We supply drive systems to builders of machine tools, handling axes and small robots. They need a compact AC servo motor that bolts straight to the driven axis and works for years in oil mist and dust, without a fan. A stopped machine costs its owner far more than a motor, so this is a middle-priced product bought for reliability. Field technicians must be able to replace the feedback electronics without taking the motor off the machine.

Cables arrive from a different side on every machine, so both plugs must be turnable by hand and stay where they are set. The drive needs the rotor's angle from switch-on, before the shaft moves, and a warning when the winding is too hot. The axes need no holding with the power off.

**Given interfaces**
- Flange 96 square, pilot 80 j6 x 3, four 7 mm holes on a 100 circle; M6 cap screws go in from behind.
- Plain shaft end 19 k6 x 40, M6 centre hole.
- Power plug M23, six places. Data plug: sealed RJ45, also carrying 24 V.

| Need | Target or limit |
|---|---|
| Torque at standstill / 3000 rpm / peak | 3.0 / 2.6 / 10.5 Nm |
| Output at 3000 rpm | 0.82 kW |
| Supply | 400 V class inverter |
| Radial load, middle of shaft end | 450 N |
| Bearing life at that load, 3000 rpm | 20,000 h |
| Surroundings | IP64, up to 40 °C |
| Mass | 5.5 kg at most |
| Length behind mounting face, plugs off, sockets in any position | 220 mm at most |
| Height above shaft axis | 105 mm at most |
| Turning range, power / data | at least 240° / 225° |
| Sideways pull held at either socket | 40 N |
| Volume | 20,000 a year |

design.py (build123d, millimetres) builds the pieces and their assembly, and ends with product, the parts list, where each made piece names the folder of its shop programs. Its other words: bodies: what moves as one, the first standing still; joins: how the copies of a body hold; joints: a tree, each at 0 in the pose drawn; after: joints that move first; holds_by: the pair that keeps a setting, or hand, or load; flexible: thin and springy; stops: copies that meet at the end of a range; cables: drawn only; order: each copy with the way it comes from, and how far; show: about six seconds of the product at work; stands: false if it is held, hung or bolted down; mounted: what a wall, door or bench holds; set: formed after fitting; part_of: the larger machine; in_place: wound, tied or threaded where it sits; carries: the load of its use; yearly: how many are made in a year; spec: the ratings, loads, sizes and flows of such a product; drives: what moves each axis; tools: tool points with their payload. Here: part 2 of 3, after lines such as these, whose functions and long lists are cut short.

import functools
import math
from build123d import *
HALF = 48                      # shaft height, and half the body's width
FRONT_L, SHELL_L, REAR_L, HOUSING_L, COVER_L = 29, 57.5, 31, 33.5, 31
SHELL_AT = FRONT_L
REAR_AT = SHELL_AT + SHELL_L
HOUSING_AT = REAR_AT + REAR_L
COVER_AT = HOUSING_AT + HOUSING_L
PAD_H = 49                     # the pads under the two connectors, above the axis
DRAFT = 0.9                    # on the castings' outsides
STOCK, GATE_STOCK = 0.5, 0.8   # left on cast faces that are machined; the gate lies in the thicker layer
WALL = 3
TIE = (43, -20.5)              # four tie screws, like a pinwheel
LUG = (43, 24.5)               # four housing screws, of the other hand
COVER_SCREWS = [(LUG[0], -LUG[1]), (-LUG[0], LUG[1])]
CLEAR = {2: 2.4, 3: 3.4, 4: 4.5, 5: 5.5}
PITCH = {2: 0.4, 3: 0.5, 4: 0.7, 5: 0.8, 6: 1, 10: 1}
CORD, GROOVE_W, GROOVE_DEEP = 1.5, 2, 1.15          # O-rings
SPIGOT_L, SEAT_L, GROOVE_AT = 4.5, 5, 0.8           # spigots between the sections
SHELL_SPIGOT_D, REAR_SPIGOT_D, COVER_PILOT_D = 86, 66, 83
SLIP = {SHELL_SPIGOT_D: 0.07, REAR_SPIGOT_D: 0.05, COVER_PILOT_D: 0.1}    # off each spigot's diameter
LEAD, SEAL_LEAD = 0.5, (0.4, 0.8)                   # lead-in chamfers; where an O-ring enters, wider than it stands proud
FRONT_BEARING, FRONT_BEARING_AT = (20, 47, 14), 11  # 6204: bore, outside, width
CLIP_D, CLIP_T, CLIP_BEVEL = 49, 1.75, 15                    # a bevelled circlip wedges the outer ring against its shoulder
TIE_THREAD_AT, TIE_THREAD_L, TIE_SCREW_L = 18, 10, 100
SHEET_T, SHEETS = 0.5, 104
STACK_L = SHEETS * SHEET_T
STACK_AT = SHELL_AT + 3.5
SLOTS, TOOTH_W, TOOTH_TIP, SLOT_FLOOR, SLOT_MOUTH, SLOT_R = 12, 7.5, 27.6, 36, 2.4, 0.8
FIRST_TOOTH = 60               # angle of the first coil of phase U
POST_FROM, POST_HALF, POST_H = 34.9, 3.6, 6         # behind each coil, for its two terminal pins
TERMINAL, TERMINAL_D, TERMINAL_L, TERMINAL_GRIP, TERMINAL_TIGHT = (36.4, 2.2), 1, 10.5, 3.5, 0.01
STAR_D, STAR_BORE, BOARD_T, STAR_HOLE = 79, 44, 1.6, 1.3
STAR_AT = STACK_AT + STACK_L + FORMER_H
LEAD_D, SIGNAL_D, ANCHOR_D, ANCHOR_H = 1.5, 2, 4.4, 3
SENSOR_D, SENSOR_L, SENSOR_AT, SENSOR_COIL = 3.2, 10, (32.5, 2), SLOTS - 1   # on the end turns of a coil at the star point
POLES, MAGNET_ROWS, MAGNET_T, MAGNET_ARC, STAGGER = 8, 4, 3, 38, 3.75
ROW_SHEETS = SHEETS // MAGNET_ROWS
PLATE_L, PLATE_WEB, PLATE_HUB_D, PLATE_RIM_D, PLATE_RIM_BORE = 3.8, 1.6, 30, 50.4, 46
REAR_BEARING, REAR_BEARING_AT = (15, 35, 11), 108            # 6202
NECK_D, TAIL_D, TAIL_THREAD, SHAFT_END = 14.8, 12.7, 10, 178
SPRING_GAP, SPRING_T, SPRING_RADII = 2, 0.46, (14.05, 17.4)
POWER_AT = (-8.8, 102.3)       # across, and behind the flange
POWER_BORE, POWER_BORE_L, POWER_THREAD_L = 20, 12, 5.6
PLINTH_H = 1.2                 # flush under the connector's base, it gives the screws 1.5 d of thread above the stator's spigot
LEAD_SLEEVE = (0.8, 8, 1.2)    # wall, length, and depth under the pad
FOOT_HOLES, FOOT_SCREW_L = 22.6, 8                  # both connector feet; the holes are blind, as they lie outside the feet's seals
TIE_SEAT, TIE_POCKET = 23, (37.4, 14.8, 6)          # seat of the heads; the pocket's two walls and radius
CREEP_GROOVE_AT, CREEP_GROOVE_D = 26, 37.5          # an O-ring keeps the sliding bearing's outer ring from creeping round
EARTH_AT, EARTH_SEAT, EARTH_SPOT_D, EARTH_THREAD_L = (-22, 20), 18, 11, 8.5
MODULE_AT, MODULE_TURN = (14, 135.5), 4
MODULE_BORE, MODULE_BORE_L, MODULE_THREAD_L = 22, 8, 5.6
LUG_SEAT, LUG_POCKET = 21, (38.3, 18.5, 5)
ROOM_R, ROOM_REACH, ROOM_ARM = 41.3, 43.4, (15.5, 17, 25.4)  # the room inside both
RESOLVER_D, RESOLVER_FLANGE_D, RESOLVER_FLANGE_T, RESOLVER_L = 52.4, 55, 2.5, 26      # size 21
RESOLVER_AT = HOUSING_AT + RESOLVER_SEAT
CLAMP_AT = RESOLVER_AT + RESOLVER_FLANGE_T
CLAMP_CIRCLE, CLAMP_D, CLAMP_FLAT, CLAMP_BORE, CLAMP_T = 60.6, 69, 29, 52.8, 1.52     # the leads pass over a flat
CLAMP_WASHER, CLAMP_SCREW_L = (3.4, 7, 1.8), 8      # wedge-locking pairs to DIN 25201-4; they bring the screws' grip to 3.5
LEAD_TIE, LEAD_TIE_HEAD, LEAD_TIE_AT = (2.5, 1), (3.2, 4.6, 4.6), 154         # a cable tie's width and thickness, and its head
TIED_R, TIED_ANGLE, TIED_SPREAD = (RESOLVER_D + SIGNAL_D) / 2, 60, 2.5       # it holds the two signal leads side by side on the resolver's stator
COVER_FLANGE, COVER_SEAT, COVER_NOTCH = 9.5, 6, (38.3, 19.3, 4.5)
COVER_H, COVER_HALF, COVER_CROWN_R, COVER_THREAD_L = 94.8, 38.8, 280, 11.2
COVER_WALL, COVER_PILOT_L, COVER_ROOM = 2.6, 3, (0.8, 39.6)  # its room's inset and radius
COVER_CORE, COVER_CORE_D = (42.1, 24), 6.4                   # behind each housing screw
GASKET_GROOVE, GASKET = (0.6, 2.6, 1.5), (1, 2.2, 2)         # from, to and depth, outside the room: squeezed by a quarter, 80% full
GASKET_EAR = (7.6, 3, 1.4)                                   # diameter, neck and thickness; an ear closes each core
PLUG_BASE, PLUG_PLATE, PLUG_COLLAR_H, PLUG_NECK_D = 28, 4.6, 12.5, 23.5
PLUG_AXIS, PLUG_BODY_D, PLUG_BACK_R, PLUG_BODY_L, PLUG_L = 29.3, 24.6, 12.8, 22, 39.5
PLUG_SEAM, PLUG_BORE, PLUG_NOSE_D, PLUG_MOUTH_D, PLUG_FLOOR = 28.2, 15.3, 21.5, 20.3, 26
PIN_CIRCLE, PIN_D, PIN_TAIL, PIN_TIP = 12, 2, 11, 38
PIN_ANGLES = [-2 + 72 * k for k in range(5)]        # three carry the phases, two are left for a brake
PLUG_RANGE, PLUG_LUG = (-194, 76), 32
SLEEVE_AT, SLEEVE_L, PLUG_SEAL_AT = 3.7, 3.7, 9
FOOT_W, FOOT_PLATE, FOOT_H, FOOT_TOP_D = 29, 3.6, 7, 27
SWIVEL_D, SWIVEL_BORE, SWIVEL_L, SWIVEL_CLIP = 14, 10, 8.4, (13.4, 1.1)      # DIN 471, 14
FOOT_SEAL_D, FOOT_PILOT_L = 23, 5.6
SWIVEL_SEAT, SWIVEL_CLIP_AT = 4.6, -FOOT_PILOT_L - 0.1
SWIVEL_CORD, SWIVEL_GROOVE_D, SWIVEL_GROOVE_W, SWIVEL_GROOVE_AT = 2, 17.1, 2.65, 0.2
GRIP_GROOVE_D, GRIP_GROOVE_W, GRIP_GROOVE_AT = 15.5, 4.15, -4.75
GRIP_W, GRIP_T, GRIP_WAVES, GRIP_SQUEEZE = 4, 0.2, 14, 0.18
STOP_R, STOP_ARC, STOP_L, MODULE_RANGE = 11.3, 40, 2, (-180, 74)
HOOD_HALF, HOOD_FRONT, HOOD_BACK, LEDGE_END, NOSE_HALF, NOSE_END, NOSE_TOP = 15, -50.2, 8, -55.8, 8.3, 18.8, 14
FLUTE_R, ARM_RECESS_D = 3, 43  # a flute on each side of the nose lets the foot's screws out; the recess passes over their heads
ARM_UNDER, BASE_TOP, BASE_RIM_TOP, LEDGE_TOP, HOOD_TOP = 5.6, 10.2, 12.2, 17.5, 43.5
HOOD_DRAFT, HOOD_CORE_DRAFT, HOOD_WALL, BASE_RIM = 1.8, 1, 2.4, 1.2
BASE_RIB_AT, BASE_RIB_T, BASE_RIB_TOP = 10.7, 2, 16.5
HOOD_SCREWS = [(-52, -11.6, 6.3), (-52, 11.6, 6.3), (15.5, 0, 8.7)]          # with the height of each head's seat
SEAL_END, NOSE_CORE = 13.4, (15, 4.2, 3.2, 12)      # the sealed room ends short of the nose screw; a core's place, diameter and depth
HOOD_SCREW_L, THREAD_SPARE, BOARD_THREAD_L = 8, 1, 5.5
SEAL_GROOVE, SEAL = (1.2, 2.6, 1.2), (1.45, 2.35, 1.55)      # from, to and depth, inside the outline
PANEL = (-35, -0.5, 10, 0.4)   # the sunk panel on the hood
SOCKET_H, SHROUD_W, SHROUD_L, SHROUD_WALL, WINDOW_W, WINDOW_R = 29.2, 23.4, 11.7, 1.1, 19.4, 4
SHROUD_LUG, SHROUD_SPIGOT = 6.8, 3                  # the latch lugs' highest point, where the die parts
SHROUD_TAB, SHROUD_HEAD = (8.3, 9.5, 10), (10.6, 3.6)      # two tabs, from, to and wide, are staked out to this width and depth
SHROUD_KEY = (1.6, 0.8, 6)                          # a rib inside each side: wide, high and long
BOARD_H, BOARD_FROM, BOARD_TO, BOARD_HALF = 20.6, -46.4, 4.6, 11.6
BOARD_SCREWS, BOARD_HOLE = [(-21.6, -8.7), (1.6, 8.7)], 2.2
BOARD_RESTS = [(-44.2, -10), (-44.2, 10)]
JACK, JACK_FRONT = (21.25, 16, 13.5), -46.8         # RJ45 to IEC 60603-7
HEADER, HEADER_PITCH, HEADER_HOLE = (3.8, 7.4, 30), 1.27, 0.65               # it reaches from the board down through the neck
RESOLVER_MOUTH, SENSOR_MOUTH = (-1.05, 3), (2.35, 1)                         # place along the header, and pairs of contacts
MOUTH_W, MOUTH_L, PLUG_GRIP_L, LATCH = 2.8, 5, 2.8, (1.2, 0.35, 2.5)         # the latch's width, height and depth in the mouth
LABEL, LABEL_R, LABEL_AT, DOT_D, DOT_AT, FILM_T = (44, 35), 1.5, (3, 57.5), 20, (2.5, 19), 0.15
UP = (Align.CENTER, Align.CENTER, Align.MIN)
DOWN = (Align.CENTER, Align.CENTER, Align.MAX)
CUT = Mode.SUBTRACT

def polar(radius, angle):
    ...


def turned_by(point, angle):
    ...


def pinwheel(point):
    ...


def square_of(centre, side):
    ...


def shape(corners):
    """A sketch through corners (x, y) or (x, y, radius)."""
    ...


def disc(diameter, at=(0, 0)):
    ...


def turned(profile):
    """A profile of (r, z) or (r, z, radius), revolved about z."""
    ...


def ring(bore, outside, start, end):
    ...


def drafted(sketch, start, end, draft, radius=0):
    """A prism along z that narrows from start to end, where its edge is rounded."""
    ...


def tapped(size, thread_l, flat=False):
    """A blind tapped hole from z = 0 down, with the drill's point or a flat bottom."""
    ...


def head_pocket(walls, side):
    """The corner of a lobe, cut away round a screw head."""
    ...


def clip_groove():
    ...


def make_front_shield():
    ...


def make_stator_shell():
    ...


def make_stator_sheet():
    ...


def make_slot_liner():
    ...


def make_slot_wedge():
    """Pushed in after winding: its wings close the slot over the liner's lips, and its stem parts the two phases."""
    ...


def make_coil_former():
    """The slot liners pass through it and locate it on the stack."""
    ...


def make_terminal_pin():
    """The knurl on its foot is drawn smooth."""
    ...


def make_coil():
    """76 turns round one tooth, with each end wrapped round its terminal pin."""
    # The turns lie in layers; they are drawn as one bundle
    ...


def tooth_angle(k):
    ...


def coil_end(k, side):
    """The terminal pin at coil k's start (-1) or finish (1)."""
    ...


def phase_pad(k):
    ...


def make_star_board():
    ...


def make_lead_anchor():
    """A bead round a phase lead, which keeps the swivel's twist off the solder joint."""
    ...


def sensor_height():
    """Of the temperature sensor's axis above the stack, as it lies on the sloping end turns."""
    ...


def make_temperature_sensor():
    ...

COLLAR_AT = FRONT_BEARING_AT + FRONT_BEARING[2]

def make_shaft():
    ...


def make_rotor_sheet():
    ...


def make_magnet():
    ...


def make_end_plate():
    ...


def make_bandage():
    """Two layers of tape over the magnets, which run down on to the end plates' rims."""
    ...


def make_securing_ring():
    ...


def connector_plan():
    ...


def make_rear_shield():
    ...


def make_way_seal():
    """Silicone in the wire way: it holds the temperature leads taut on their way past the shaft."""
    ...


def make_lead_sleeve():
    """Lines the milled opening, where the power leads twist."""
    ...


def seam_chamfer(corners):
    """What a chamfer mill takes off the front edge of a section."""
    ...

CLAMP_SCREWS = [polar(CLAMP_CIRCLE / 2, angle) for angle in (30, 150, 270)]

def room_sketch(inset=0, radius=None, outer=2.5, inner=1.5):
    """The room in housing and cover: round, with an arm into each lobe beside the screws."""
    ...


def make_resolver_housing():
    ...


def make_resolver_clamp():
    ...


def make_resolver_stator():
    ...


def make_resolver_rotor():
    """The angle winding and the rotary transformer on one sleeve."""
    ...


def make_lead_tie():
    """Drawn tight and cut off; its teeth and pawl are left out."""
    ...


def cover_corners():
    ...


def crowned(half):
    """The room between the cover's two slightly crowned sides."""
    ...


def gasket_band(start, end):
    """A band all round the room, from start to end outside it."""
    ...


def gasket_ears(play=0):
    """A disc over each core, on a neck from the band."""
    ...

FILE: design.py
def cover_pilot():
    """(r, z) of the pilot, from its tip to the face; it stands in four arcs, between the room's arms."""
    r = (COVER_PILOT_D - SLIP[COVER_PILOT_D]) / 2
    return [(r - LEAD, -COVER_PILOT_L), (r, LEAD - COVER_PILOT_L), (r, 0)]


@functools.cache
def rear_cover_casting():
    (start, end, deep), tip = GASKET_GROOVE, -COVER_PILOT_L - STOCK
    with BuildPart() as flange:
        add(drafted(shape(cover_corners()), -GATE_STOCK, COVER_FLANGE, DRAFT, 1.2))
        with PolarLocations(0, 2):
            add(drafted(head_pocket(COVER_NOTCH, -1), COVER_FLANGE, COVER_SEAT, 3), mode=CUT)
    with BuildSketch() as dome:
        add(shape(cover_corners()))
        add(crowned(COVER_HALF + 0.2), mode=Mode.INTERSECT)
        fillet([corner for corner in dome.vertices() if 36 < abs(corner.X) < 39 and abs(corner.Y) > 25], 2.5)
    with BuildSketch() as deep_room:
        add(room_sketch(*COVER_ROOM))
        add(crowned(COVER_HALF - COVER_WALL), mode=Mode.INTERSECT)
    with BuildPart() as casting:
        add(flange.part)
        add(drafted(dome.sketch, -GATE_STOCK, COVER_L, DRAFT, 1.5))
        add(drafted(disc(2 * (ROOM_R + start) - 0.1), -GATE_STOCK, tip, 3))
        add(drafted(room_sketch(*COVER_ROOM), tip, COVER_SEAT - 1.8, 1.5), mode=CUT)
        add(drafted(deep_room.sketch, tip, COVER_L - COVER_WALL, 1.5, 1), mode=CUT)
        for groove in (gasket_band(start, end), gasket_ears(0.2)):
            extrude(Pos(0, 0, -GATE_STOCK) * groove, GATE_STOCK + deep, (0, 0, 1), mode=CUT)
        for at, top in zip(pinwheel(COVER_CORE), 2 * (COVER_FLANGE, COVER_L)):
            add(drafted(disc(COVER_CORE_D, at), deep, top - WALL, 1.8, 0.8), mode=CUT)
        for at in COVER_SCREWS:
            add(drafted(disc(CLEAR[5] + 0.7, at), -GATE_STOCK, COVER_SEAT, 3), mode=CUT)
    return casting.part


def make_rear_cover():
    with BuildPart() as cover:
        add(rear_cover_casting())
        profile, below = cover_pilot(), -COVER_PILOT_L - 1
        add(turned([(0, below), (0, -COVER_PILOT_L), *profile, (2 * HALF, 0), (2 * HALF, below)]), mode=CUT)
        add(seam_chamfer(cover_corners()), mode=CUT)
    return cover.part


def make_cover_gasket():
    start, end, high = GASKET
    with BuildPart() as gasket:
        extrude(gasket_band(start, end), high, (0, 0, -1))
        extrude(gasket_ears(), GASKET_EAR[2], (0, 0, -1))
    return gasket.part


# ================================================================ power connector, bought as a unit
def sector(inner, outer, start, end, low, high):
    with BuildPart() as piece:
        revolve(Plane.XZ * shape([(inner, low), (outer, low), (outer, high), (inner, high)]), Axis.Z, end - start)
    return piece.part.rotate(Axis.Z, start)


def along_x(part):
    """A piece that is built along z, laid on the pins' axis."""
    return Plane((0, 0, PLUG_AXIS), x_dir=(0, 1, 0), z_dir=(1, 0, 0)).location * part


def make_plug_base():
    with BuildPart() as base:
        add(turned([(0, PLINTH_H), (20, PLINTH_H), (20, PLUG_PLATE), (16.8, PLUG_PLATE), (14, 8, 5), (13.4, PLUG_COLLAR_H, 1.2), (0, PLUG_COLLAR_H)]))
        extrude(connector_plan(), PLUG_COLLAR_H, mode=Mode.INTERSECT)
        add(sector(12, 13.1, PLUG_RANGE[1] + PLUG_LUG, PLUG_RANGE[0] + 360 - PLUG_LUG, PLUG_COLLAR_H - 1, 16.8))      # stop post
        with Locations(*[(x, y, PLUG_PLATE) for x, y in square_of((0, 0), FOOT_HOLES)]):
            Cylinder(3, PLUG_COLLAR_H, align=UP, mode=CUT)
            Cylinder(1.6, PLUG_PLATE, align=DOWN, mode=CUT)
        add(turned([(0, 0), (9.3, 0), (9.3, SLEEVE_AT), (11.3, SLEEVE_AT), (11.3, PLUG_COLLAR_H), (0, PLUG_COLLAR_H)]), mode=CUT)
        add(ring(21.7, 21.7 + 2 * GROOVE_W, PLINTH_H, PLINTH_H + GROOVE_DEEP), mode=CUT)
    return base.part


def make_plug_sleeve():
    """The swivel's friction sleeve: fast in the base, tight on the elbow's neck."""
    with BuildPart() as sleeve:
        add(turned([(9.18, 0), (11.3, 0), (11.3, 0.7), (10, 0.7), (10, SLEEVE_L), (9.18, SLEEVE_L)]))
    return sleeve.part


@functools.cache
def plug_elbow():
    r, neck = PLUG_BODY_D / 2, PLUG_NECK_D / 2
    with BuildPart() as elbow:
        with BuildSketch(Plane.YZ.offset(-PLUG_BACK_R)):
            with Locations((0, PLUG_AXIS)):
                Circle(r)
                add(shape([(-9, 8), (9, 8), (8.7, 9.2), (4.6, 12.8, 1), (-4.6, 12.8, 1), (-8.7, 9.2)]))
        extrude(amount=PLUG_BACK_R + PLUG_BODY_L)
        with BuildSketch():
            Circle(PLUG_BACK_R)
            Rectangle(PLUG_BODY_L, 2 * PLUG_BACK_R, align=(Align.MIN, Align.CENTER))
        extrude(amount=2 * PLUG_AXIS, mode=Mode.INTERSECT)
        root, barb, shoulder, seal = 11.3 - GROOVE_DEEP, PLINTH_H - 0.05, SLEEVE_AT + SLEEVE_L + 0.3, PLUG_SEAL_AT
        add(turned([(0, barb - 1.75), (9.2, barb - 1.75), (9.85, barb - 0.75), (9.85, barb), (9.2, barb), (9.2, shoulder), (11.25, shoulder),
                    (11.25, seal), (root, seal), (root, seal + GROOVE_W), (11.25, seal + GROOVE_W), (11.25, PLUG_COLLAR_H + 0.05), (neck, PLUG_COLLAR_H + 0.05), (neck, PLUG_AXIS), (0, PLUG_AXIS)]))
        add(sector(neck - 1, 13, -PLUG_LUG, PLUG_LUG, PLUG_COLLAR_H + 0.3, 22))      # stop lug
        with Locations(*[(FOOT_HOLES / 2 - 0.2, side * (FOOT_HOLES / 2 + 0.3), 18) for side in (-1, 1)]):      # flutes for the screws
            Cylinder(3.2, PLUG_AXIS, align=UP, mode=CUT)
        with Locations((0, 0, PLUG_COLLAR_H + 0.05)):
            with PolarLocations(neck + 1.7, 4, 45):
                Cylinder(2.4, 7, align=UP, mode=CUT)
        with Locations((PLUG_BODY_L - 3.5, 0, PLUG_AXIS + 12.8)):      # latch window
            Box(2.6, 4, 2, align=DOWN, mode=CUT)
        add(ring(0, PLUG_BORE - 0.4, -2, PLUG_AXIS), mode=CUT)
        with Locations((0, 0, PLUG_AXIS)):
            Sphere(PLUG_BORE / 2 + 0.6, mode=CUT)
        add(along_x(ring(0, PLUG_BORE + 0.6, 0, PLUG_BODY_L)), mode=CUT)
    return elbow.part


def plug_seam(gap):
    """What lies above the joint between the elbow and its cap."""
    with BuildPart() as above:
        corners = [(-15, PLUG_COLLAR_H + 1 + gap), (-11, PLUG_COLLAR_H + 1 + gap), (2 - gap, PLUG_SEAM + gap), (PLUG_L, PLUG_SEAM + gap), (PLUG_L, 50), (-15, 50)]
        extrude(Plane.XZ * shape(corners), 20, both=True)
        hook = [(8.5 - gap, PLUG_SEAM), (16 + gap, PLUG_SEAM), (16 + gap, 35.5 + gap), (13, 35.5 + gap), (8.5 - gap, 32 + gap)]
        extrude(Plane.XZ * shape(hook), 10 + gap, both=True, mode=CUT)      # the two halves hook into each other
    return above.part


def make_plug_elbow():
    with BuildPart() as lower:
        add(plug_elbow())
        add(plug_seam(0), mode=CUT)
    return lower.part


def make_plug_cap():
    with BuildPart() as cap:
        add(plug_elbow())
        add(plug_seam(0.25), mode=Mode.INTERSECT)
    return cap.part


def make_plug_barrel():
    start, nose = PLUG_BODY_L, PLUG_NOSE_D / 2
    thread = [point for k in range(8) for point in ((11.4, start + 3.8 + k), (11.5, start + 4.3 + k))]      # M23 x 1; the turns are shallow
    with BuildPart() as barrel:
        add(along_x(turned([(PLUG_BORE / 2, start - 3), (PLUG_BORE / 2 + 0.3, start - 3), (PLUG_BORE / 2 + 0.3, start), (11.9, start), (11.9, start + 0.9), (10.4, start + 0.9), (10.4, start + 2.6),
                            (11.4, start + 2.6), *thread, (nose, start + 11.9), (nose, PLUG_L - 0.3), (nose - 0.3, PLUG_L),
                            (PLUG_MOUTH_D / 2, PLUG_L), (PLUG_MOUTH_D / 2, PLUG_FLOOR - 1), (PLUG_BORE / 2, PLUG_FLOOR - 1)])))
    return barrel.part


PIN_PLACES = [polar(PIN_CIRCLE / 2, angle) for angle in PIN_ANGLES]


def make_plug_insert():
    mouth, bore = PLUG_MOUTH_D / 2, PLUG_BORE / 2
    with BuildPart() as insert:
        add(turned([(0, PIN_TAIL), (bore, PIN_TAIL), (bore, PLUG_FLOOR - 1), (mouth, PLUG_FLOOR - 1), (mouth, PLUG_L - 0.2), (mouth - 0.9, PLUG_L - 0.2), (mouth - 0.9, PLUG_FLOOR), (0, PLUG_FLOOR)]))
        for start, end in ((20, 45), (-45, -20), (170, 190)):      # keys
            add(sector(mouth - 1.6, mouth - 0.5, start, end, PLUG_FLOOR, PLUG_L - 0.8))
        with Locations((0, 0), *PIN_PLACES):
            Cylinder(1.5, PLUG_FLOOR, align=UP, mode=CUT)
    with BuildPart() as laid:
        add(along_x(insert.part))
    return laid.part


def make_plug_pin():
    with BuildPart() as pin:
        add(turned([(0, PIN_TAIL), (1.5, PIN_TAIL), (1.5, PLUG_FLOOR), (PIN_D / 2, PLUG_FLOOR), (PIN_D / 2, PIN_TIP, 0.9), (0, PIN_TIP)]))
    return pin.part


# ================================================================ sensor module
@functools.cache
def module_foot_casting():
    bore, floor, tip = SWIVEL_D / 2, SWIVEL_SEAT - 0.1, -FOOT_PILOT_L
    with BuildPart() as foot:
        add(turned([(0, 0), (22, 0), (22, FOOT_PLATE), (17.5, FOOT_PLATE), (FOOT_TOP_D / 2, FOOT_H - 0.05), (0, FOOT_H - 0.05)]))
        with BuildSketch(mode=Mode.PRIVATE) as plan:
            RectangleRounded(FOOT_W, FOOT_W, 3)
        add(drafted(plan.sketch, 0, FOOT_H, 1.2), mode=Mode.INTERSECT)
        add(drafted(disc(MODULE_BORE - 0.25), 0, tip, 5))      # pilot
        for at in square_of((0, 0), FOOT_HOLES):
            add(drafted(disc(6.4, at), FOOT_H, FOOT_PLATE, 3), mode=CUT)
            add(drafted(disc(CLEAR[3] + 0.2, at), FOOT_PLATE, 0, 2), mode=CUT)
        add(drafted(disc(2 * bore + 1.8), FOOT_H, floor, 3), mode=CUT)
        add(turned([(0, floor), (bore + 0.3, floor), (bore - 0.25, floor - 1.1), (bore - 0.6, tip), (0, tip)]), mode=CUT)
        seal = FOOT_SEAL_D / 2 - 0.15
        add(turned([(seal, 0), (seal + GROOVE_W + 0.05, 0), (seal + GROOVE_W - 0.05, GROOVE_DEEP), (seal + 0.1, GROOVE_DEEP)]), mode=CUT)
        # The base's lug runs in this groove, whose ends are the swivel's stops
        half = STOP_ARC / 2 + 0.3
        add(sector(bore + 0.5, STOP_R + 0.3, 180 + MODULE_RANGE[0] - half, 180 + MODULE_RANGE[1] + half, floor, FOOT_H), mode=CUT)
    return foot.part


def make_module_foot():
    with BuildPart() as foot:
        add(module_foot_casting())
        add(ring(0, SWIVEL_D, -FOOT_PILOT_L, FOOT_H), mode=CUT)
        add(ring(0, SWIVEL_GROOVE_D, SWIVEL_GROOVE_AT, SWIVEL_GROOVE_AT + SWIVEL_GROOVE_W), mode=CUT)
        add(ring(0, GRIP_GROOVE_D, GRIP_GROOVE_AT, GRIP_GROOVE_AT + GRIP_GROOVE_W), mode=CUT)
    return foot.part


def make_tolerance_ring():
    """A split band in the foot's groove, whose waves are drawn as far into the neck as it presses them back."""
    back, crest, step = GRIP_GROOVE_D / 2, swivel_neck()[0][0] - GRIP_SQUEEZE + GRIP_T, 350 / GRIP_WAVES
    wave = [(back, 0), (back, 0.12), (crest, 0.42), (crest, 0.58), (back, 0.88)]
    line = [(r, (k + share) * step) for k in range(GRIP_WAVES) for r, share in wave] + [(back, GRIP_WAVES * step)]
    with BuildPart() as band:
        extrude(shape([polar(r, angle) for r, angle in line] + [polar(r - GRIP_T, angle) for r, angle in line[::-1]]), GRIP_W)
    return band.part


def module_plan(inset=0, front=HOOD_FRONT, nose=NOSE_END):
    """The module from above: a long box with a narrower nose beyond the swivel."""
    half, narrow, back, tip = HOOD_HALF - inset, NOSE_HALF - inset, HOOD_BACK - inset, nose - inset
    corner = max(1.6 - inset, 0.8)
    side = [(front + inset, half, corner), (back, half, corner), (back, narrow, FLUTE_R), (tip - 0.8, narrow, max(2.6 - inset, 1))]
    return shape([(x, -y, radius) for x, y, radius in side] + [(tip + 0.3, 0, 20)] + side[::-1])


def module_band(inner, outer):
    """A band along the inside of the hood's rim, round the sealed room."""
    with BuildSketch() as band:
        add(module_plan(inner, nose=SEAL_END))
        add(module_plan(outer, nose=SEAL_END), mode=CUT)
    return band.sketch


def module_ends(outside, play, height):
    """The two ends, at which the base's rim rises round the hood."""
    with BuildPart() as ends:
        add(drafted(outside, BASE_TOP, height, 1))
        with Locations(((HOOD_FRONT + HOOD_BACK + 4) / 2, 0, BASE_TOP)):
            Box(HOOD_BACK + 4 - HOOD_FRONT - 2 * play, 4 * -LEDGE_END, height, align=UP, mode=CUT)
        add(drafted(module_plan(BASE_RIM + play - 0.1, LEDGE_END), height, BASE_TOP, 2), mode=CUT)
    return ends.part


def swivel_neck():
    """(r, z) of the base's neck with its circlip groove, from the shoulder down."""
    r, (clip_d, clip_w) = SWIVEL_D / 2 - 0.025, SWIVEL_CLIP
    low = SWIVEL_CLIP_AT - clip_w
    return [(r, SWIVEL_SEAT), (r, SWIVEL_CLIP_AT), (clip_d / 2, SWIVEL_CLIP_AT), (clip_d / 2, low), (r, low), (r, SEAL_LEAD[1] - SWIVEL_L), (r - LEAD, -SWIVEL_L)]


def screw_notch(x, y):
    """Room for a hood screw's head: open to the nose, or to a corner of the ledge."""
    room, out = 2.3, 8
    if not y:
        return shape([(x - room, -room, 2.2), (x + out, -room), (x + out, room), (x - room, room, 2.2)])
    side = math.copysign(1, y)
    return shape([(x + room, y - side * room, 2.2), (x - out, y - side * room), (x - out, y + side * out), (x + room, y + side * out)])


def neck_bore():
    """(r, z) of the way for the header, from the base's top to the neck's tip."""
    return [(SWIVEL_BORE / 2 + 0.4, BASE_TOP), (SWIVEL_BORE / 2, -SWIVEL_L)]


@functools.cache
def module_base_casting():
    plan = module_plan(front=LEDGE_END)
    with BuildPart() as base:
        add(drafted(plan, BASE_TOP, ARM_UNDER, 1.2))
        add(drafted(disc(ARM_RECESS_D), ARM_UNDER, FOOT_H, 10), mode=CUT)
        # A scallop under its edge lets the arm swing up to the power connector's nearest screw
        screw = (MODULE_AT[0] - POWER_AT[0] - FOOT_HOLES / 2, POWER_AT[1] + FOOT_HOLES / 2 - MODULE_AT[1])
        add(drafted(disc(6.6, turned_by(screw, -MODULE_RANGE[1])), ARM_UNDER, FOOT_H, 10), mode=CUT)
        add(module_ends(plan, 0, BASE_RIM_TOP))
        inner, outer, deep = SEAL_GROOVE
        add(extrude(Pos(0, 0, BASE_TOP - deep) * module_band(inner, outer), deep, mode=Mode.PRIVATE), mode=CUT)
        add(drafted(disc(SWIVEL_D + 1), FOOT_H, -SWIVEL_L, 1))
        add(sector(SWIVEL_D / 2, STOP_R, 180 - STOP_ARC / 2, 180 + STOP_ARC / 2, FOOT_H - STOP_L, FOOT_H))      # stop lug
        add(turned([(0, BASE_TOP), *neck_bore(), (0, -SWIVEL_L)]), mode=CUT)
        for side in (-1, 1):         # two ribs carry the arm
            near, far, start, end = side * (BASE_RIB_AT - BASE_RIB_T / 2), side * (BASE_RIB_AT + BASE_RIB_T / 2), BOARD_RESTS[0][0], BOARD_TO - 0.4
            add(drafted(shape([(start, near, 0.8), (end, near, 0.8), (end, far, 0.8), (start, far, 0.8)]), BASE_TOP, BASE_RIB_TOP, 1.5))
        for at in BOARD_SCREWS:
            add(drafted(disc(5.2, at), BASE_TOP, BOARD_H, 1.5))
        for at in BOARD_RESTS:
            add(drafted(disc(3, at), BASE_TOP, BOARD_H, 1.5))
        for x, y, head in HOOD_SCREWS:
            add(drafted(screw_notch(x, y), ARM_UNDER, head, 2), mode=CUT)
            add(drafted(disc(CLEAR[2] + 0.1, (x, y)), BASE_TOP, head, 2), mode=CUT)
    return base.part


def make_module_base():
    neck = swivel_neck()
    with BuildPart() as base:
        add(module_base_casting())
        add(turned([*neck, (SWIVEL_D / 2 + 1, -SWIVEL_L), (SWIVEL_D / 2 + 1, SWIVEL_SEAT)]), mode=CUT)
        with Locations(*[(x, y, BOARD_H) for x, y in BOARD_SCREWS]):
            add(tapped(2, BOARD_THREAD_L), mode=CUT)
    return base.part


def make_neck_bush():
    """Steadies the header in the neck; a barb holds it under the tip."""
    (wide, top), (narrow, tip) = neck_bore()
    end, head, wall = tip - 1.2, top + 1, 1
    with BuildPart() as bush:
        add(turned([(narrow - wall, end, 0.3), (narrow - 0.3, end), (narrow + 0.3, tip - 0.3), (narrow + 0.3, tip), (narrow, tip), (wide, top),
                    (wide + 1, top), (wide + 1, head), (wide - wall, head, 0.8)]))
    return bush.part


def make_module_seal():
    inner, outer, high = SEAL
    with BuildPart() as seal:
        extrude(module_band(inner, outer), high)
    return seal.part


def hood_body(wall):
    """The hood's outside, or with a wall the room in it: the sides lean in, and the nose falls back in a curve."""
    top = HOOD_TOP - (1.8 if wall else 0)
    with BuildPart() as body:
        for share, fall in ((0, 0), (0.5, 0.2), (1, 1)):
            height = BASE_TOP + share * (top - BASE_TOP)
            lean = (height - BASE_TOP) * math.tan(math.radians(HOOD_CORE_DRAFT if wall else HOOD_DRAFT))
            with BuildSketch(Plane.XY.offset(height)):
                add(module_plan(wall + lean, nose=SEAL_END if wall else NOSE_END + fall * (NOSE_TOP + 1 - NOSE_END)))
        loft()
    return body.part


def on_socket(x):
    """A plane across the data socket, looking out of it."""
    return Plane((x, 0, SOCKET_H), x_dir=(0, -1, 0), z_dir=(-1, 0, 0))


def window_sketch(play=0):
    with BuildSketch() as sketch:
        RectangleRounded(WINDOW_W - play, WINDOW_W - play, WINDOW_R - play / 2)
    return sketch.sketch


def shroud_seat():
    """A flat face for the shroud, on the hood's leaning front."""
    with BuildSketch(on_socket(HOOD_FRONT)) as sketch:
        with Locations((0, -2)):
            RectangleRounded(SHROUD_W + 1.4, SHROUD_W + 5.4, 2)
    return sketch.sketch


def hood_window():
    """The socket's window, formed by a slide."""
    return on_socket(HOOD_FRONT).location * drafted(window_sketch(), 0, -4.5, 1.5)


def hood_rebates():
    """Room for the base's rim at both ends of the hood."""
    return module_ends(shape(square_of((0, 0), 3 * -LEDGE_END)), 0.15, BASE_RIM_TOP + 0.2)


@functools.cache
def module_hood_casting():
    start, end, wide, deep = PANEL
    with BuildPart() as outside:
        add(hood_body(0))
        fillet(outside.edges().group_by(Axis.Z)[-1], 0.7)
    with BuildPart() as hood:
        add(outside.part)
        with BuildSketch(mode=Mode.PRIVATE) as ledge:
            add(module_plan(front=LEDGE_END))
            with Locations((HOOD_FRONT + 2, 0)):
                Rectangle(20, 2 * HOOD_HALF + 2, align=(Align.MAX, Align.CENTER), mode=Mode.INTERSECT)
        add(drafted(ledge.sketch, BASE_TOP, LEDGE_TOP, HOOD_DRAFT))
        extrude(shroud_seat(), -2)
        add(on_socket(HOOD_FRONT).location * drafted(disc(33.8, (0, 3)), 8, 0, 3), mode=CUT)      # the ledge is scooped out for the plug
        add(hood_body(HOOD_WALL), mode=CUT)
        x, y, core, core_l = NOSE_CORE
        for side in (-1, 1):
            add(drafted(disc(core, (x, side * y)), BASE_TOP, BASE_TOP + core_l, 2), mode=CUT)
        add(hood_rebates(), mode=CUT)
        add(hood_window(), mode=CUT)
        add(drafted(shape([(start, -wide / 2), (end, -wide / 2), (end, wide / 2), (start, wide / 2)]), HOOD_TOP, HOOD_TOP - deep, 15), mode=CUT)
    return hood.part


def hood_thread(head):
    """The length of thread above a hood screw whose head sits at that height."""
    return head + HOOD_SCREW_L - BASE_TOP + THREAD_SPARE


def make_module_hood():
    with BuildPart() as hood:
        add(module_hood_casting())
        for x, y, head in HOOD_SCREWS:
            with Locations(Plane((x, y, BASE_TOP), z_dir=(0, 0, -1))):
                add(tapped(2, hood_thread(head)), mode=CUT)
    return hood.part


def shroud_sketch(inset, top_r):
    """Crowned sides and round lower corners; the upper corners key the plug."""
    half, crown, low = SHROUD_W / 2 - inset, 0.9, 7 - inset
    side = half - crown
    return shape([(-side, -half, low), (side, -half, low), (half + 0.1, 0, 40), (side, half, top_r), (-side, half, top_r), (-half - 0.1, 0, 40)])


def shroud_body():
    with BuildPart() as shroud:
        add(drafted(shroud_sketch(0, 1), SHROUD_LUG, SHROUD_L, 1.2))
        add(drafted(shroud_sketch(0, 1), SHROUD_LUG, 0, 1.2))
        add(drafted(window_sketch(0.15), 0, -SHROUD_SPIGOT, 1.5))
        for side in (-1, 1):      # latch lugs, with a ramp for the plug's arms
            foot = side * (SHROUD_W / 2 - 0.7)
            lug = shape([(foot, SHROUD_LUG - 0.6), (foot + side * 1.7, SHROUD_LUG - 0.4), (foot + side * 1.7, SHROUD_LUG + 0.6), (foot, SHROUD_LUG + 4.2)])
            extrude(Plane.XZ * lug, 1.5, both=True)
        add(drafted(shroud_sketch(SHROUD_WALL + 0.1, 6), SHROUD_L, 1.4, 1.7, 0.5), mode=CUT)
        add(drafted(window_sketch(2.6), 1.4, -SHROUD_SPIGOT, 2), mode=CUT)
        wide, high, long = SHROUD_KEY
        wall = SHROUD_W / 2 - SHROUD_WALL - 0.3
        with PolarLocations(0, 2):
            add(drafted(shape([(wall - high, -wide / 2), (wall + 0.7, -wide / 2), (wall + 0.7, wide / 2), (wall - high, wide / 2)]), 1, long, 1.5))
    return shroud.part


def make_socket_shroud():
    """Its two tabs are staked over the inside of the hood's front wall."""
    (start, end, wide), (reach, deep) = SHROUD_TAB, SHROUD_HEAD
    wall = [(y, -HOOD_WALL - (SOCKET_H + y - BASE_TOP) * math.tan(math.radians(HOOD_CORE_DRAFT))) for y in (-wide / 2, wide / 2)]
    with BuildPart() as head:
        extrude(Plane.YZ.offset(start) * shape([*wall, (wide / 2, -deep), (-wide / 2, -deep)]), reach - start)
    with BuildPart() as shroud:
        add(shroud_body())
        add(head.part)
        mirror(head.part, Plane.YZ)
    return shroud.part


def shroud_blank():
    """As cast: the tabs stand straight, and hold the metal of the heads."""
    start, end, wide = SHROUD_TAB
    long = (make_socket_shroud().volume - shroud_body().volume) / (2 * wide * (end - start))
    with BuildPart() as blank:
        add(shroud_body())
        with PolarLocations(0, 2):
            add(drafted(shape([(start, -wide / 2), (end, -wide / 2), (end, wide / 2), (start, wide / 2)]), -SHROUD_SPIGOT, -SHROUD_SPIGOT - long, 1))
    return blank.part


def jack_holes():
    """(x, y, diameter) of the holes for the RJ45 jack's pins, shield legs and pegs."""
    back = JACK_FRONT + 17.24
    pins = [(back + 2.54 * (k % 2), 4.445 - 1.27 * k, 0.9) for k in range(8)]
    return pins + [(back - behind, side * across, hole) for behind, across, hole in ((3.3, 7.745, 1.6), (6.35, 5.715, 3.25)) for side in (-1, 1)]

def header_holes():
    """(x, y, diameter) of the holes for the header's pins: the resolver's three pairs, then the temperature sensor's."""
    return [(side * HEADER_PITCH / 2, at + (k - (pairs - 1) / 2) * HEADER_PITCH, HEADER_HOLE) for at, pairs in (RESOLVER_MOUTH, SENSOR_MOUTH) for k in range(pairs) for side in (-1, 1)]


def board_corners(inset=0):
    start, end, half = BOARD_FROM + inset, BOARD_TO - inset, BOARD_HALF - inset
    return [(start, -half, 1), (end, -half, 1), (end, half, 1), (start, half, 1)]


def make_module_board():
    with BuildPart() as board:
        with BuildSketch():
            add(shape(board_corners()))
            for x, y, hole in jack_holes() + header_holes() + [(*at, BOARD_HOLE) for at in BOARD_SCREWS]:
                add(disc(hole, (x, y)), mode=CUT)
        extrude(amount=BOARD_T)
    return board.part


def make_data_jack():
    long, wide, high = JACK
    with BuildPart() as jack:
        Box(long, wide, high, align=(Align.MIN, Align.CENTER, Align.MIN))
        with BuildSketch(Plane.YZ):      # the plug's mouth and latch way, IEC 60603-7
            for width, low, top in ((11.9, 4.4, 11.3), (6.3, 2.7, 4.4), (4.1, 1.3, 2.7)):
                with Locations((0, (low + top) / 2)):
                    Rectangle(width, top - low)
        extrude(amount=14, mode=CUT)
        with Locations(*[(8, (k - 3.5) * 1.02, 11.3) for k in range(8)]):      # contacts
            Box(12, 0.45, 0.9, align=DOWN)
    return jack.part


def mouth_sketch(pairs):
    """The section of a plug's nose; one cut corner keys it."""
    x, y = MOUTH_W / 2, (pairs * HEADER_PITCH + 0.26) / 2
    return shape([(-x, -y), (x, -y), (x, y), (0.5 - x, y), (-x, y - 0.5)])


def make_sensor_header():
    """It hangs under the board, and its two mouths open at the neck's tip."""
    deep, wide, high = HEADER
    latch_w, _, latch_at = LATCH
    with BuildPart() as header:
        with BuildSketch():
            RectangleRounded(deep, wide, 0.6)
        extrude(amount=-high)
        for at, pairs in (RESOLVER_MOUTH, SENSOR_MOUTH):
            extrude(Pos(0, at, -high) * mouth_sketch(pairs), MOUTH_L, mode=CUT)
            with Locations((deep / 2, at, latch_at - high)):
                Box(deep - MOUTH_W, latch_w + 0.1, MOUTH_L - latch_at, align=UP, mode=CUT)
    return header.part


def make_sensor_plug(pairs):
    """Its nose is above z = 0; in the grip below, the leads are potted, so that no twist reaches the crimps."""
    (latch_w, high, at), side = LATCH, MOUTH_W / 2
    with BuildPart() as plug:
        extrude(mouth_sketch(pairs), MOUTH_L)
        Box(HEADER[0] - 0.2, pairs * HEADER_PITCH + 0.8, PLUG_GRIP_L, align=DOWN)
        extrude(Plane.XZ * shape([(side, at), (side + high, at), (side + high, at + 0.4), (side, at + 2)]), latch_w / 2, both=True)
        with Locations((side - 0.7, 0, 0.3)):      # the latch's arm bends into this slot
            Box(0.4, 2 * HEADER[1], MOUTH_L, align=UP, mode=CUT)
    return plug.part


def make_rating_label():
    with BuildPart() as label:
        with BuildSketch():
            RectangleRounded(*LABEL, LABEL_R)
        extrude(amount=FILM_T)
    return label.part


def make_test_seal():
    with BuildPart() as dot:
        Cylinder(DOT_D / 2, FILM_T, align=UP)
    return dot.part


# ================================================================ standard parts
def make_cap_screw(size, length):
    head, key = {3: (5.5, 2.5), 4: (7, 3), 5: (8.5, 4)}[size]
    r, tip = size / 2, 0.12 * size
    with BuildPart() as screw:
        add(turned([(0, -length), (r - tip, -length), (r, tip - length), (r, 0), (head / 2, 0), (head / 2, 0.9 * size), (head / 2 - 0.08 * size, size), (0, size)]))
        with BuildSketch(Plane.XY.offset(size)):
            RegularPolygon(key / 2, 6, major_radius=False)
        extrude(amount=-0.55 * size, mode=CUT)
    return screw.part


def make_pan_screw(size, length):
    r, high, tip, rim = size / 2, 0.8 * size, 0.12 * size, {2: 2, 3: 2.8}[size]
    with BuildPart() as screw:
        add(turned([(0, -length), (r - tip, -length), (r, tip - length), (r, 0), (rim, 0), (rim, 0.45 * high), (0.58 * rim, high), (0, high)]))
        with BuildSketch(Plane.XY.offset(high)):
            Rectangle(size, 0.25 * size)
            Rectangle(0.25 * size, size)
        extrude(amount=-0.6 * high, mode=CUT)
    return screw.part


def make_cheese_screw(size, length):
    """ISO 14580; its hexalobular socket is drawn as a hexagon."""
    head, high, key = {2: (3.8, 1.55, 1.5), 3: (5.5, 2.4, 2.4)}[size]
    r, tip = size / 2, 0.12 * size
    with BuildPart() as screw:
        add(turned([(0, -length), (r - tip, -length), (r, tip - length), (r, 0), (head / 2, 0), (head / 2, high, 0.2 * size), (0, high)]))
        with BuildSketch(Plane.XY.offset(high)):
            RegularPolygon(key / 2, 6, major_radius=False)
        extrude(amount=-high / 2, mode=CUT)
    return screw.part


def make_washer(bore, outside, thick):
    with BuildPart() as washer:
        add(ring(bore, outside, 0, thick))
    return washer.part


def make_resolver_nut():
    """ISO 10511, with the collar that holds its locking insert."""
    flats, high, collar = 16, 8.4, 11.4
    with BuildPart() as nut:
        with BuildSketch():
            RegularPolygon(flats / 2, 6, major_radius=False)
            Circle(TAIL_THREAD / 2, mode=CUT)
        extrude(amount=collar)
        add(turned([(0, 0), (8, 0), (9.3, 1), (9.3, high - 1), (8, high), (7.5, high), (6.4, collar), (0, collar)]), mode=Mode.INTERSECT)
    return nut.part


def make_o_ring(bore, cord=CORD):
    with BuildPart() as seal:
        Torus((bore + cord) / 2, cord / 2)
    return seal.part


def ball_track(sizes, play=0):
    """The room that a bearing's balls sweep."""
    bore, outside, wide = sizes
    with BuildPart() as track:
        with Locations((0, 0, wide / 2)):
            Torus((bore + outside) / 4, 0.15 * (outside - bore) + play)
    return track.part


def make_inner_ring(sizes, outside):
    bore, _, wide = sizes
    r = bore / 2
    with BuildPart() as inner:
        add(turned([(r, 0.9), (r + 0.9, 0), (outside / 2, 0), (outside / 2, wide), (r + 0.9, wide), (r, wide - 0.9)]))
        add(ball_track(sizes, 0.03), mode=CUT)
    return inner.part


def make_outer_ring(sizes, inside, seal_d):
    """The outer ring with its ball set, recessed for a seal on each side."""
    _, outside, wide = sizes
    r = outside / 2
    with BuildPart() as outer:
        add(turned([(inside / 2, 0), (r - 0.3, 0), (r, 0.3), (r, wide - 0.3), (r - 0.3, wide), (inside / 2, wide)]))
        for start in (0, wide - 1):
            add(ring(0, seal_d, start, start + 1), mode=CUT)
        add(ball_track(sizes))
    return outer.part


def make_bearing_seal(inside, outside):
    with BuildPart() as seal:
        add(turned([(inside / 2, 0.55), (inside / 2 + 0.9, 0.55), (inside / 2 + 1.2, 0.2), (outside / 2, 0.2), (outside / 2, 1), (inside / 2, 1)]))
    return seal.part


def make_bore_circlip():
    """For a 47 bore: widest opposite its gap, with an eye at each end, and bevelled to the groove's flank."""
    r = CLIP_D / 2
    with BuildPart() as clip:
        with BuildSketch():
            Circle(r)
            with Locations((0.9, 0)):
                Circle(r - 3.3, mode=CUT)
            with PolarLocations(r - 3.4, 2, -30, 120):
                RectangleRounded(5.6, 7, 2)
                Circle(1.25, mode=CUT)
            add(shape([(0, 0), polar(2 * r, -21), polar(2 * r, 21)]), mode=CUT)
        extrude(amount=CLIP_T)
        with Locations((0, 0, CLIP_T - FRONT_BEARING_AT)):
            add(clip_groove(), mode=Mode.INTERSECT)
    return clip.part


def make_shaft_circlip():
    """DIN 471, 14."""
    r = SWIVEL_CLIP[0] / 2
    with BuildPart() as clip:
        with BuildSketch():
            with Locations((-0.4, 0)):
                Circle(r + 1.7)
            with PolarLocations(r + 1.8, 2, -18, 72):
                RectangleRounded(3.4, 3.6, 1.2)
                Circle(0.85, mode=CUT)
            Circle(r, mode=CUT)
            add(shape([(0, 0), polar(2 * r, -6), polar(2 * r, 6)]), mode=CUT)
        extrude(amount=1)
    return clip.part


def make_wave_spring():
    """Three waves, drawn 0.2 into the bearing and the floor."""
    with BuildPart() as spring:
        edges = [Edge.make_spline([Vector(*polar(r, 15 * k), SPRING_GAP / 2 * (1 + math.cos(math.radians(45 * k)))) for k in range(24)], periodic=True) for r in SPRING_RADII]
        add(Solid.extrude(Face.make_surface_from_curves(*edges), (0, 0, SPRING_T)))
    return spring.part


def make_earth_lug():
    with BuildPart() as lug:
        with BuildSketch():
            Circle(4)
            Rectangle(9, 3.6, align=(Align.MIN, Align.CENTER))
            Circle(2.15, mode=CUT)
        extrude(amount=0.8)
        with BuildSketch(Plane.YZ.offset(6)):
            with Locations((0, 1.8)):
                Circle(1.8)
        extrude(amount=5)
    return lug.part


# ================================================================ assembly
MOTOR = Plane((0, 0, HALF), x_dir=(-1, 0, 0), z_dir=(0, 1, 0)).location
POWER = Location((-POWER_AT[0], POWER_AT[1], HALF + PAD_H))
FOOT = Location((-MODULE_AT[0], MODULE_AT[1], HALF + PAD_H))
MODULE = FOOT * Rot(0, 0, MODULE_TURN)
PINS = POWER * Plane((0, 0, PLUG_AXIS), x_dir=(0, 1, 0), z_dir=(1, 0, 0)).location
FLIP = Rot(180, 0, 0)
STACK_END = STACK_AT + STACK_L
EARTH = MOTOR * Pos(*EARTH_AT, REAR_AT + EARTH_SEAT) * FLIP * Rot(0, 0, 110)


def station(z, at=(0, 0), angle=0):
    return MOTOR * Pos(*at, z) * Rot(0, 0, angle)


SENSOR = station(STACK_END + sensor_height(), angle=tooth_angle(SENSOR_COIL)) * Pos(*SENSOR_AT) * Rot(-90, 0, 0)
MOUTHS = MODULE * Pos(0, 0, BOARD_H - HEADER[2])


if __name__ == "__main__":
    stator_sheet, rotor_sheet, liner, coil, magnet = make_stator_sheet(), make_rotor_sheet(), make_slot_liner(), make_coil(), make_magnet()
    former, end_plate, securing_ring, pin = make_coil_former(), make_end_plate(), make_securing_ring(), make_plug_pin()
    tie_screw, housing_screw, cover_screw = make_cap_screw(5, TIE_SCREW_L), make_cap_screw(4, 30), make_cap_screw(5, 16)
    foot_screw, hood_screw, clamp_screw, board_screw = make_cheese_screw(3, FOOT_SCREW_L), make_cheese_screw(2, HOOD_SCREW_L), make_cap_screw(3, CLAMP_SCREW_L), make_pan_screw(2, 6)
    wedge, terminal, anchor, clamp_washer = make_slot_wedge(), make_terminal_pin(), make_lead_anchor(), make_washer(*CLAMP_WASHER)
    shell_seal, front_seal, rear_seal = make_o_ring(83.5), make_bearing_seal(28.8, 38), make_bearing_seal(21.6, 28)
    groove = GROOVE_AT + GROOVE_W / 2
    assembly = Compound(children=[
        station(0) * make_front_shield(),  # Front shield-1
        station(SHELL_AT) * make_stator_shell(),  # Stator shell-1
        station(REAR_AT) * make_rear_shield(),  # Rear shield-1
        station(HOUSING_AT) * make_resolver_housing(),  # Resolver housing-1
        station(COVER_AT) * make_rear_cover(),  # Rear cover-1
        station(COVER_AT + GASKET_GROOVE[2]) * make_cover_gasket(),  # Cover gasket-1
        *[station(z) * shell_seal for z in (SHELL_AT - groove, REAR_AT + groove)],  # Shell O-ring
        station(HOUSING_AT + groove) * make_o_ring(63.5),  # Housing O-ring-1
        *[station(REAR_AT + TIE_SEAT, at) * tie_screw for at in pinwheel(TIE)],  # Tie screw
        *[station(HOUSING_AT + LUG_SEAT, at) * housing_screw for at in pinwheel(LUG)],  # Housing screw
        *[station(COVER_AT + COVER_SEAT, at) * cover_screw for at in COVER_SCREWS],  # Cover screw
        *[station(STACK_AT + k * SHEET_T, angle=FIRST_TOOTH) * stator_sheet for k in range(SHEETS)],  # Stator sheet
        *[station(STACK_AT, angle=tooth_angle(k - 0.5)) * liner for k in range(SLOTS)],  # Slot liner
        *[station(STACK_AT, angle=tooth_angle(k - 0.5)) * wedge for k in range(SLOTS)],  # Slot wedge
        *[place * former for place in (station(STACK_AT) * FLIP, station(STACK_END))],  # Coil former
        *[station(STACK_AT, angle=tooth_angle(k)) * coil for k in range(SLOTS)],  # Coil
        *[station(STACK_END + POST_H - TERMINAL_GRIP, coil_end(k, side)) * terminal for k in range(SLOTS) for side in (-1, 1)],  # Terminal pin
        station(STAR_AT) * make_star_board(),  # Star board-1
        *[station(STAR_AT + BOARD_T, phase_pad(k)) * anchor for k in range(3)],  # Lead anchor
        SENSOR * make_temperature_sensor(),  # Temperature sensor-1
        station(REAR_AT) * make_way_seal(),  # Wire way seal-1
        station(0) * make_shaft(),  # Shaft-1
        *[station(STACK_AT + k * SHEET_T, angle=k // ROW_SHEETS * STAGGER) * rotor_sheet for k in range(SHEETS)],  # Rotor sheet
        *[station(STACK_AT + 0.05 + row * STACK_L / MAGNET_ROWS, angle=k * 360 / POLES + row * STAGGER) * magnet for row in range(MAGNET_ROWS) for k in range(POLES)],  # Magnet
        *[place * end_plate for place in (station(STACK_AT) * FLIP, station(STACK_END))],  # End plate
        station(STACK_AT) * make_bandage(),  # Bandage-1
        *[place * securing_ring for place in (station(STACK_AT - PLATE_L) * FLIP, station(STACK_END + PLATE_L))],  # Securing ring
        station(FRONT_BEARING_AT) * make_inner_ring(FRONT_BEARING, 28.6),  # Front bearing inner ring-1
        station(FRONT_BEARING_AT) * make_outer_ring(FRONT_BEARING, 28.8, 38),  # Front bearing outer ring-1
        *[place * front_seal for place in (station(FRONT_BEARING_AT), station(COLLAR_AT) * FLIP)],  # Front bearing seal
        station(FRONT_BEARING_AT - CLIP_T, angle=-13) * make_bore_circlip(),  # Bearing circlip-1
        station(REAR_BEARING_AT) * make_inner_ring(REAR_BEARING, 21.4),  # Rear bearing inner ring-1
        station(REAR_BEARING_AT) * make_outer_ring(REAR_BEARING, 21.6, 28),  # Rear bearing outer ring-1
        *[place * rear_seal for place in (station(REAR_BEARING_AT), station(REAR_BEARING_AT + REAR_BEARING[2]) * FLIP)],  # Rear bearing seal
        station(REAR_AT + CREEP_GROOVE_AT + GROOVE_W / 2) * make_o_ring(REAR_BEARING[1]),  # Bearing O-ring-1
        station(REAR_BEARING_AT + REAR_BEARING[2] - SPRING_T / 2) * make_wave_spring(),  # Wave spring-1
        station(RESOLVER_AT) * make_resolver_stator(),  # Resolver stator-1
        station(RESOLVER_AT) * make_resolver_rotor(),  # Resolver rotor-1
        station(RESOLVER_AT + RESOLVER_L) * make_washer(10.5, 20, 2),  # Resolver washer-1
        station(RESOLVER_AT + RESOLVER_L + 2) * make_resolver_nut(),  # Resolver nut-1
        station(CLAMP_AT) * make_resolver_clamp(),  # Resolver clamp-1
        *[station(CLAMP_AT + CLAMP_T, at) * clamp_washer for at in CLAMP_SCREWS],  # Clamp washer
        *[station(CLAMP_AT + CLAMP_T + CLAMP_WASHER[2], at) * clamp_screw for at in CLAMP_SCREWS],  # Clamp screw
        station(LEAD_TIE_AT, angle=TIED_ANGLE) * make_lead_tie(),  # Lead tie-1
        EARTH * make_earth_lug(),  # Earth lug-1
        EARTH * Pos(0, 0, 0.8) * make_washer(4.3, 9, 0.5),  # Earth washer-1
        EARTH * Pos(0, 0, 1.3) * make_cap_screw(4, 8),  # Earth screw-1
        POWER * Pos(0, 0, -LEAD_SLEEVE[2]) * make_lead_sleeve(),  # Lead sleeve-1
        POWER * make_plug_base(),  # Connector base-1
        POWER * Pos(0, 0, SLEEVE_AT) * make_plug_sleeve(),  # Connector friction sleeve-1
        POWER * Pos(0, 0, PLINTH_H + GROOVE_DEEP / 2) * make_o_ring(22.2),  # Connector foot seal-1
        POWER * Pos(0, 0, PLUG_SEAL_AT + GROOVE_W / 2) * make_o_ring(20),  # Connector swivel seal-1
        POWER * make_plug_elbow(),  # Connector elbow-1
        POWER * make_plug_cap(),  # Connector cap-1
        POWER * make_plug_barrel(),  # Connector barrel-1
        PINS * Pos(0, 0, PLUG_BODY_L + 1.75) * make_o_ring(20.8, 1.6),  # Connector vibration ring-1
        POWER * make_plug_insert(),  # Connector insert-1
        *[PINS * Pos(*at) * pin for at in (*PIN_PLACES[:3], (0, 0))],  # Connector pin
        *[POWER * Pos(*at, PLUG_PLATE) * foot_screw for at in square_of((0, 0), FOOT_HOLES)],  # Connector screw
        FOOT * make_module_foot(),  # Module foot-1
        FOOT * Pos(0, 0, GROOVE_DEEP / 2) * make_o_ring(FOOT_SEAL_D),  # Foot O-ring-1
        *[FOOT * Pos(*at, FOOT_PLATE) * foot_screw for at in square_of((0, 0), FOOT_HOLES)],  # Foot screw
        FOOT * Pos(0, 0, SWIVEL_GROOVE_AT + SWIVEL_GROOVE_W / 2) * make_o_ring(SWIVEL_D, SWIVEL_CORD),  # Swivel O-ring-1
        FOOT * Pos(0, 0, GRIP_GROOVE_AT + (GRIP_GROOVE_W - GRIP_W) / 2) * make_tolerance_ring(),  # Tolerance ring-1
        MODULE * make_module_base(),  # Module base-1
        MODULE * Pos(0, 0, SWIVEL_CLIP_AT - 1.05) * make_shaft_circlip(),  # Swivel circlip-1
        MODULE * Pos(0, 0, BASE_TOP - SEAL_GROOVE[2]) * make_module_seal(),  # Module seal-1
        MODULE * make_neck_bush(),  # Neck bush-1
        MODULE * make_module_hood(),  # Module hood-1
        MODULE * on_socket(HOOD_FRONT).location * make_socket_shroud(),  # Socket shroud-1
        MODULE * Pos(0, 0, BOARD_H) * make_module_board(),  # Module board-1
        MODULE * Pos(JACK_FRONT, 0, BOARD_H + BOARD_T) * make_data_jack(),  # Data jack-1
        MODULE * Pos(0, 0, BOARD_H) * make_sensor_header(),  # Sensor header-1
        MOUTHS * Pos(0, RESOLVER_MOUTH[0]) * make_sensor_plug(RESOLVER_MOUTH[1]),  # Sensor plug-1
        MOUTHS * Pos(0, SENSOR_MOUTH[0]) * make_sensor_plug(SENSOR_MOUTH[1]),  # Temperature plug-1
        *[MODULE * Pos(*at, BOARD_H + BOARD_T) * board_screw for at in BOARD_SCREWS],  # Board screw
        *[MODULE * Pos(*at) * FLIP * hood_screw for at in HOOD_SCREWS],  # Hood screw
        Pos(-LABEL_AT[0], LABEL_AT[1], 2 * HALF) * make_rating_label(),  # Rating label-1
        Pos(-DOT_AT[0], -GATE_STOCK, 2 * HALF) * Rot(-DRAFT, 0, 0) * Pos(0, DOT_AT[1] + GATE_STOCK) * make_test_seal(),  # Test seal-1
    ])


# ================================================================ product
def copies(piece, count):
    return [f"{piece}-{k + 1}" for k in range(count)]


def place(frame, *point):
    return [round(value, 2) for value in (frame * Pos(*point)).position]


def way(frame, *direction):
    return [round(value, 3) for value in ((frame * Pos(*direction)).position - frame.position).normalized()]


def through(body, frame, point, direction):
    return [body, place(frame, *point), way(frame, *direction)]


def put(pieces, side, travel):
    return {"put": [pieces] if isinstance(pieces, str) else pieces, "from": side, "travel": travel}


def stack(name, sheets):
    return {"group": name, "steps": [{"put": sheets[:1]}, *[put(sheet, BEHIND, 2) for sheet in sheets[1:]]]}


def power_lead(pin_at, neck_at, finish, *end):
    """From a pin's crimp, down the elbow's neck and into the rear shield."""
    return {"d": LEAD_D, "finish": finish, "through": [through("connector", PINS, (*pin_at, PIN_TAIL), (0, 0, -1)), through("connector", POWER, (*neck_at, 20), (0, 0, -1)),
                                                    through("frame", POWER, (*neck_at, -5), (0, 0, -1)), *end]}


def to_star_board(k):
    """Through a lead's anchor to its pad."""
    return [through("frame", MOTOR, (*phase_pad(k), STAR_AT + BOARD_T + above), (0, 0, -1)) for above in (ANCHOR_H, 0)]


def in_motor(*points):
    """A cable's way through points (x, y, z, direction) in the frame of the pieces on the axis."""
    return [through("frame", MOTOR, point[:3], point[3]) for point in points]


def under_tie(side):
    """A signal lead's way under the cable tie, toward the cover."""
    return [(*polar(TIED_R, TIED_ANGLE + side * TIED_SPREAD), LEAD_TIE_AT + along, (0, 0, 1)) for along in (0, LEAD_TIE[0])]


def to_plug(mouth):
    return through("module", MOUTHS, (0, mouth[0], -PLUG_GRIP_L), (0, 0, 1))


def cheese_screw(size, length, grams):
    return {"bought": f"ISO14580 M{size}x{length} hexalobular cheese head screw", "material": "bolt steel 23MnB4", "finish": PLUG_PAINT, "grams": grams,
            "threads": [{"male": True, "d": size, "pitch": PITCH[size], "from": [0, 0, 0], "to": [0, 0, -length]}]}


FRONT, BEHIND, ABOVE, BELOW = [0, -1, 0], [0, 1, 0], [0, 0, 1], [0, 0, -1]
PAINT = "#3c4146 paint"        # anthracite, RAL 7016
PLUG_PAINT = "#363637 paint"
CONNECTOR = "M23 angled swivel power receptacle, size 1, 6 places, 630 V 30 A"
SEALANT = "neutral-curing (alkoxy) silicone adhesive, electronics grade, 200 C"      # it gives off no acid onto the winding and the boards
RESOLVER = "frameless resolver, size 21, 4 pole pairs, 5 V 10 kHz"
STATOR_SHEETS, ROTOR_SHEETS, MAGNETS = copies("Stator sheet", SHEETS), copies("Rotor sheet", SHEETS), copies("Magnet", POLES * MAGNET_ROWS)
COILS, LINERS, WEDGES = (copies(piece, SLOTS) for piece in ("Coil", "Slot liner", "Slot wedge"))
TERMINALS, ANCHORS, POWER_PINS, SIGNAL_PLUGS = copies("Terminal pin", 2 * SLOTS), copies("Lead anchor", 3), copies("Connector pin", 4), ["Sensor plug-1", "Temperature plug-1"]
FRONT_BEARING_PARTS = ["Front bearing inner ring-1", "Front bearing outer ring-1", *copies("Front bearing seal", 2)]
REAR_BEARING_PARTS = ["Rear bearing inner ring-1", "Rear bearing outer ring-1", *copies("Rear bearing seal", 2)]
ELBOW_PARTS = ["Connector elbow-1", "Connector barrel-1", "Connector insert-1", "Connector swivel seal-1", "Connector vibration ring-1"]
BASE_PARTS = ["Connector base-1", "Connector friction sleeve-1", "Connector foot seal-1"]

product = {
    "name": "AC servo motor, shaft height 48, 3 Nm, with resolver and sensor module",
    "yearly": 20000,
    "pieces": {
        "Front shield": {"folder": "front_shield", "material": "aluminium A380", "finish": "aluminium"},
        "Stator shell": {"folder": "stator_shell", "material": "aluminium 6063-T6", "finish": PAINT},
        "Rear shield": {"folder": "rear_shield", "material": "aluminium A380", "finish": PAINT},
        "Resolver housing": {"folder": "resolver_housing", "material": "aluminium A380", "finish": PAINT},
        "Rear cover": {"folder": "rear_cover", "material": "aluminium A380", "finish": PAINT},
        "Cover gasket": {"folder": "cover_gasket", "material": "rubber FKM", "finish": "black rubber"},
        "Shell O-ring": {"bought": "ORING 83.5x1.5", "material": "rubber FKM"},
        "Housing O-ring": {"bought": "ORING 63.5x1.5", "material": "rubber FKM"},
        "Tie screw": {"bought": f"ISO4762 M5x{TIE_SCREW_L}", "finish": PAINT},
        "Housing screw": {"bought": "ISO4762 M4x30", "finish": PAINT},
        "Cover screw": {"bought": "ISO4762 M5x16", "finish": PAINT},
        # One progressive die would take the rotor sheet out of the stator sheet's bore; here a die gives one piece a stroke
        "Stator sheet": {"folder": "stator_sheet", "material": "electrical steel M400-50A", "finish": "steel"},
        "Slot liner": {"folder": "slot_liner", "material": "PPSU", "finish": "white plastic"},
        "Slot wedge": {"folder": "slot_wedge", "material": "PPSU", "finish": "#c9a25a plastic"},
        "Terminal pin": {"bought": f"tinned press-in terminal pin {TERMINAL_D} x {TERMINAL_L}, knurled foot", "material": "phosphor bronze", "finish": "tin", "grams": 0.07},
        "Coil former": {"folder": "coil_former", "material": "PPS-GF40", "finish": "#d9d2b8 plastic"},
        "Coil": {"bought": "enamelled copper winding wire 0.45, class 180, 76 turns", "material": "copper", "finish": "copper", "grams": 16},
        "Star board": {"folder": "star_board", "material": "FR4"},
        "Lead anchor": {"bought": SEALANT, "material": "silicone", "finish": "white plastic", "grams": 0.04},
        "Wire way seal": {"bought": SEALANT, "material": "silicone", "finish": "white plastic", "grams": 0.08},
        "Lead sleeve": {"bought": f"silicone sleeving {POWER_BORE} x {LEAD_SLEEVE[0]}, 200 C, cut to {LEAD_SLEEVE[1]}", "material": "silicone", "finish": "white plastic", "grams": 0.45},
        "Temperature sensor": {"bought": "KTY84-130 temperature sensor, 2 mA, with bead and leads in two sleeves: reinforced insulation to IEC 61800-5-1, tested at 4 kV",
                               "material": "glass", "finish": "black plastic", "grams": 0.15},
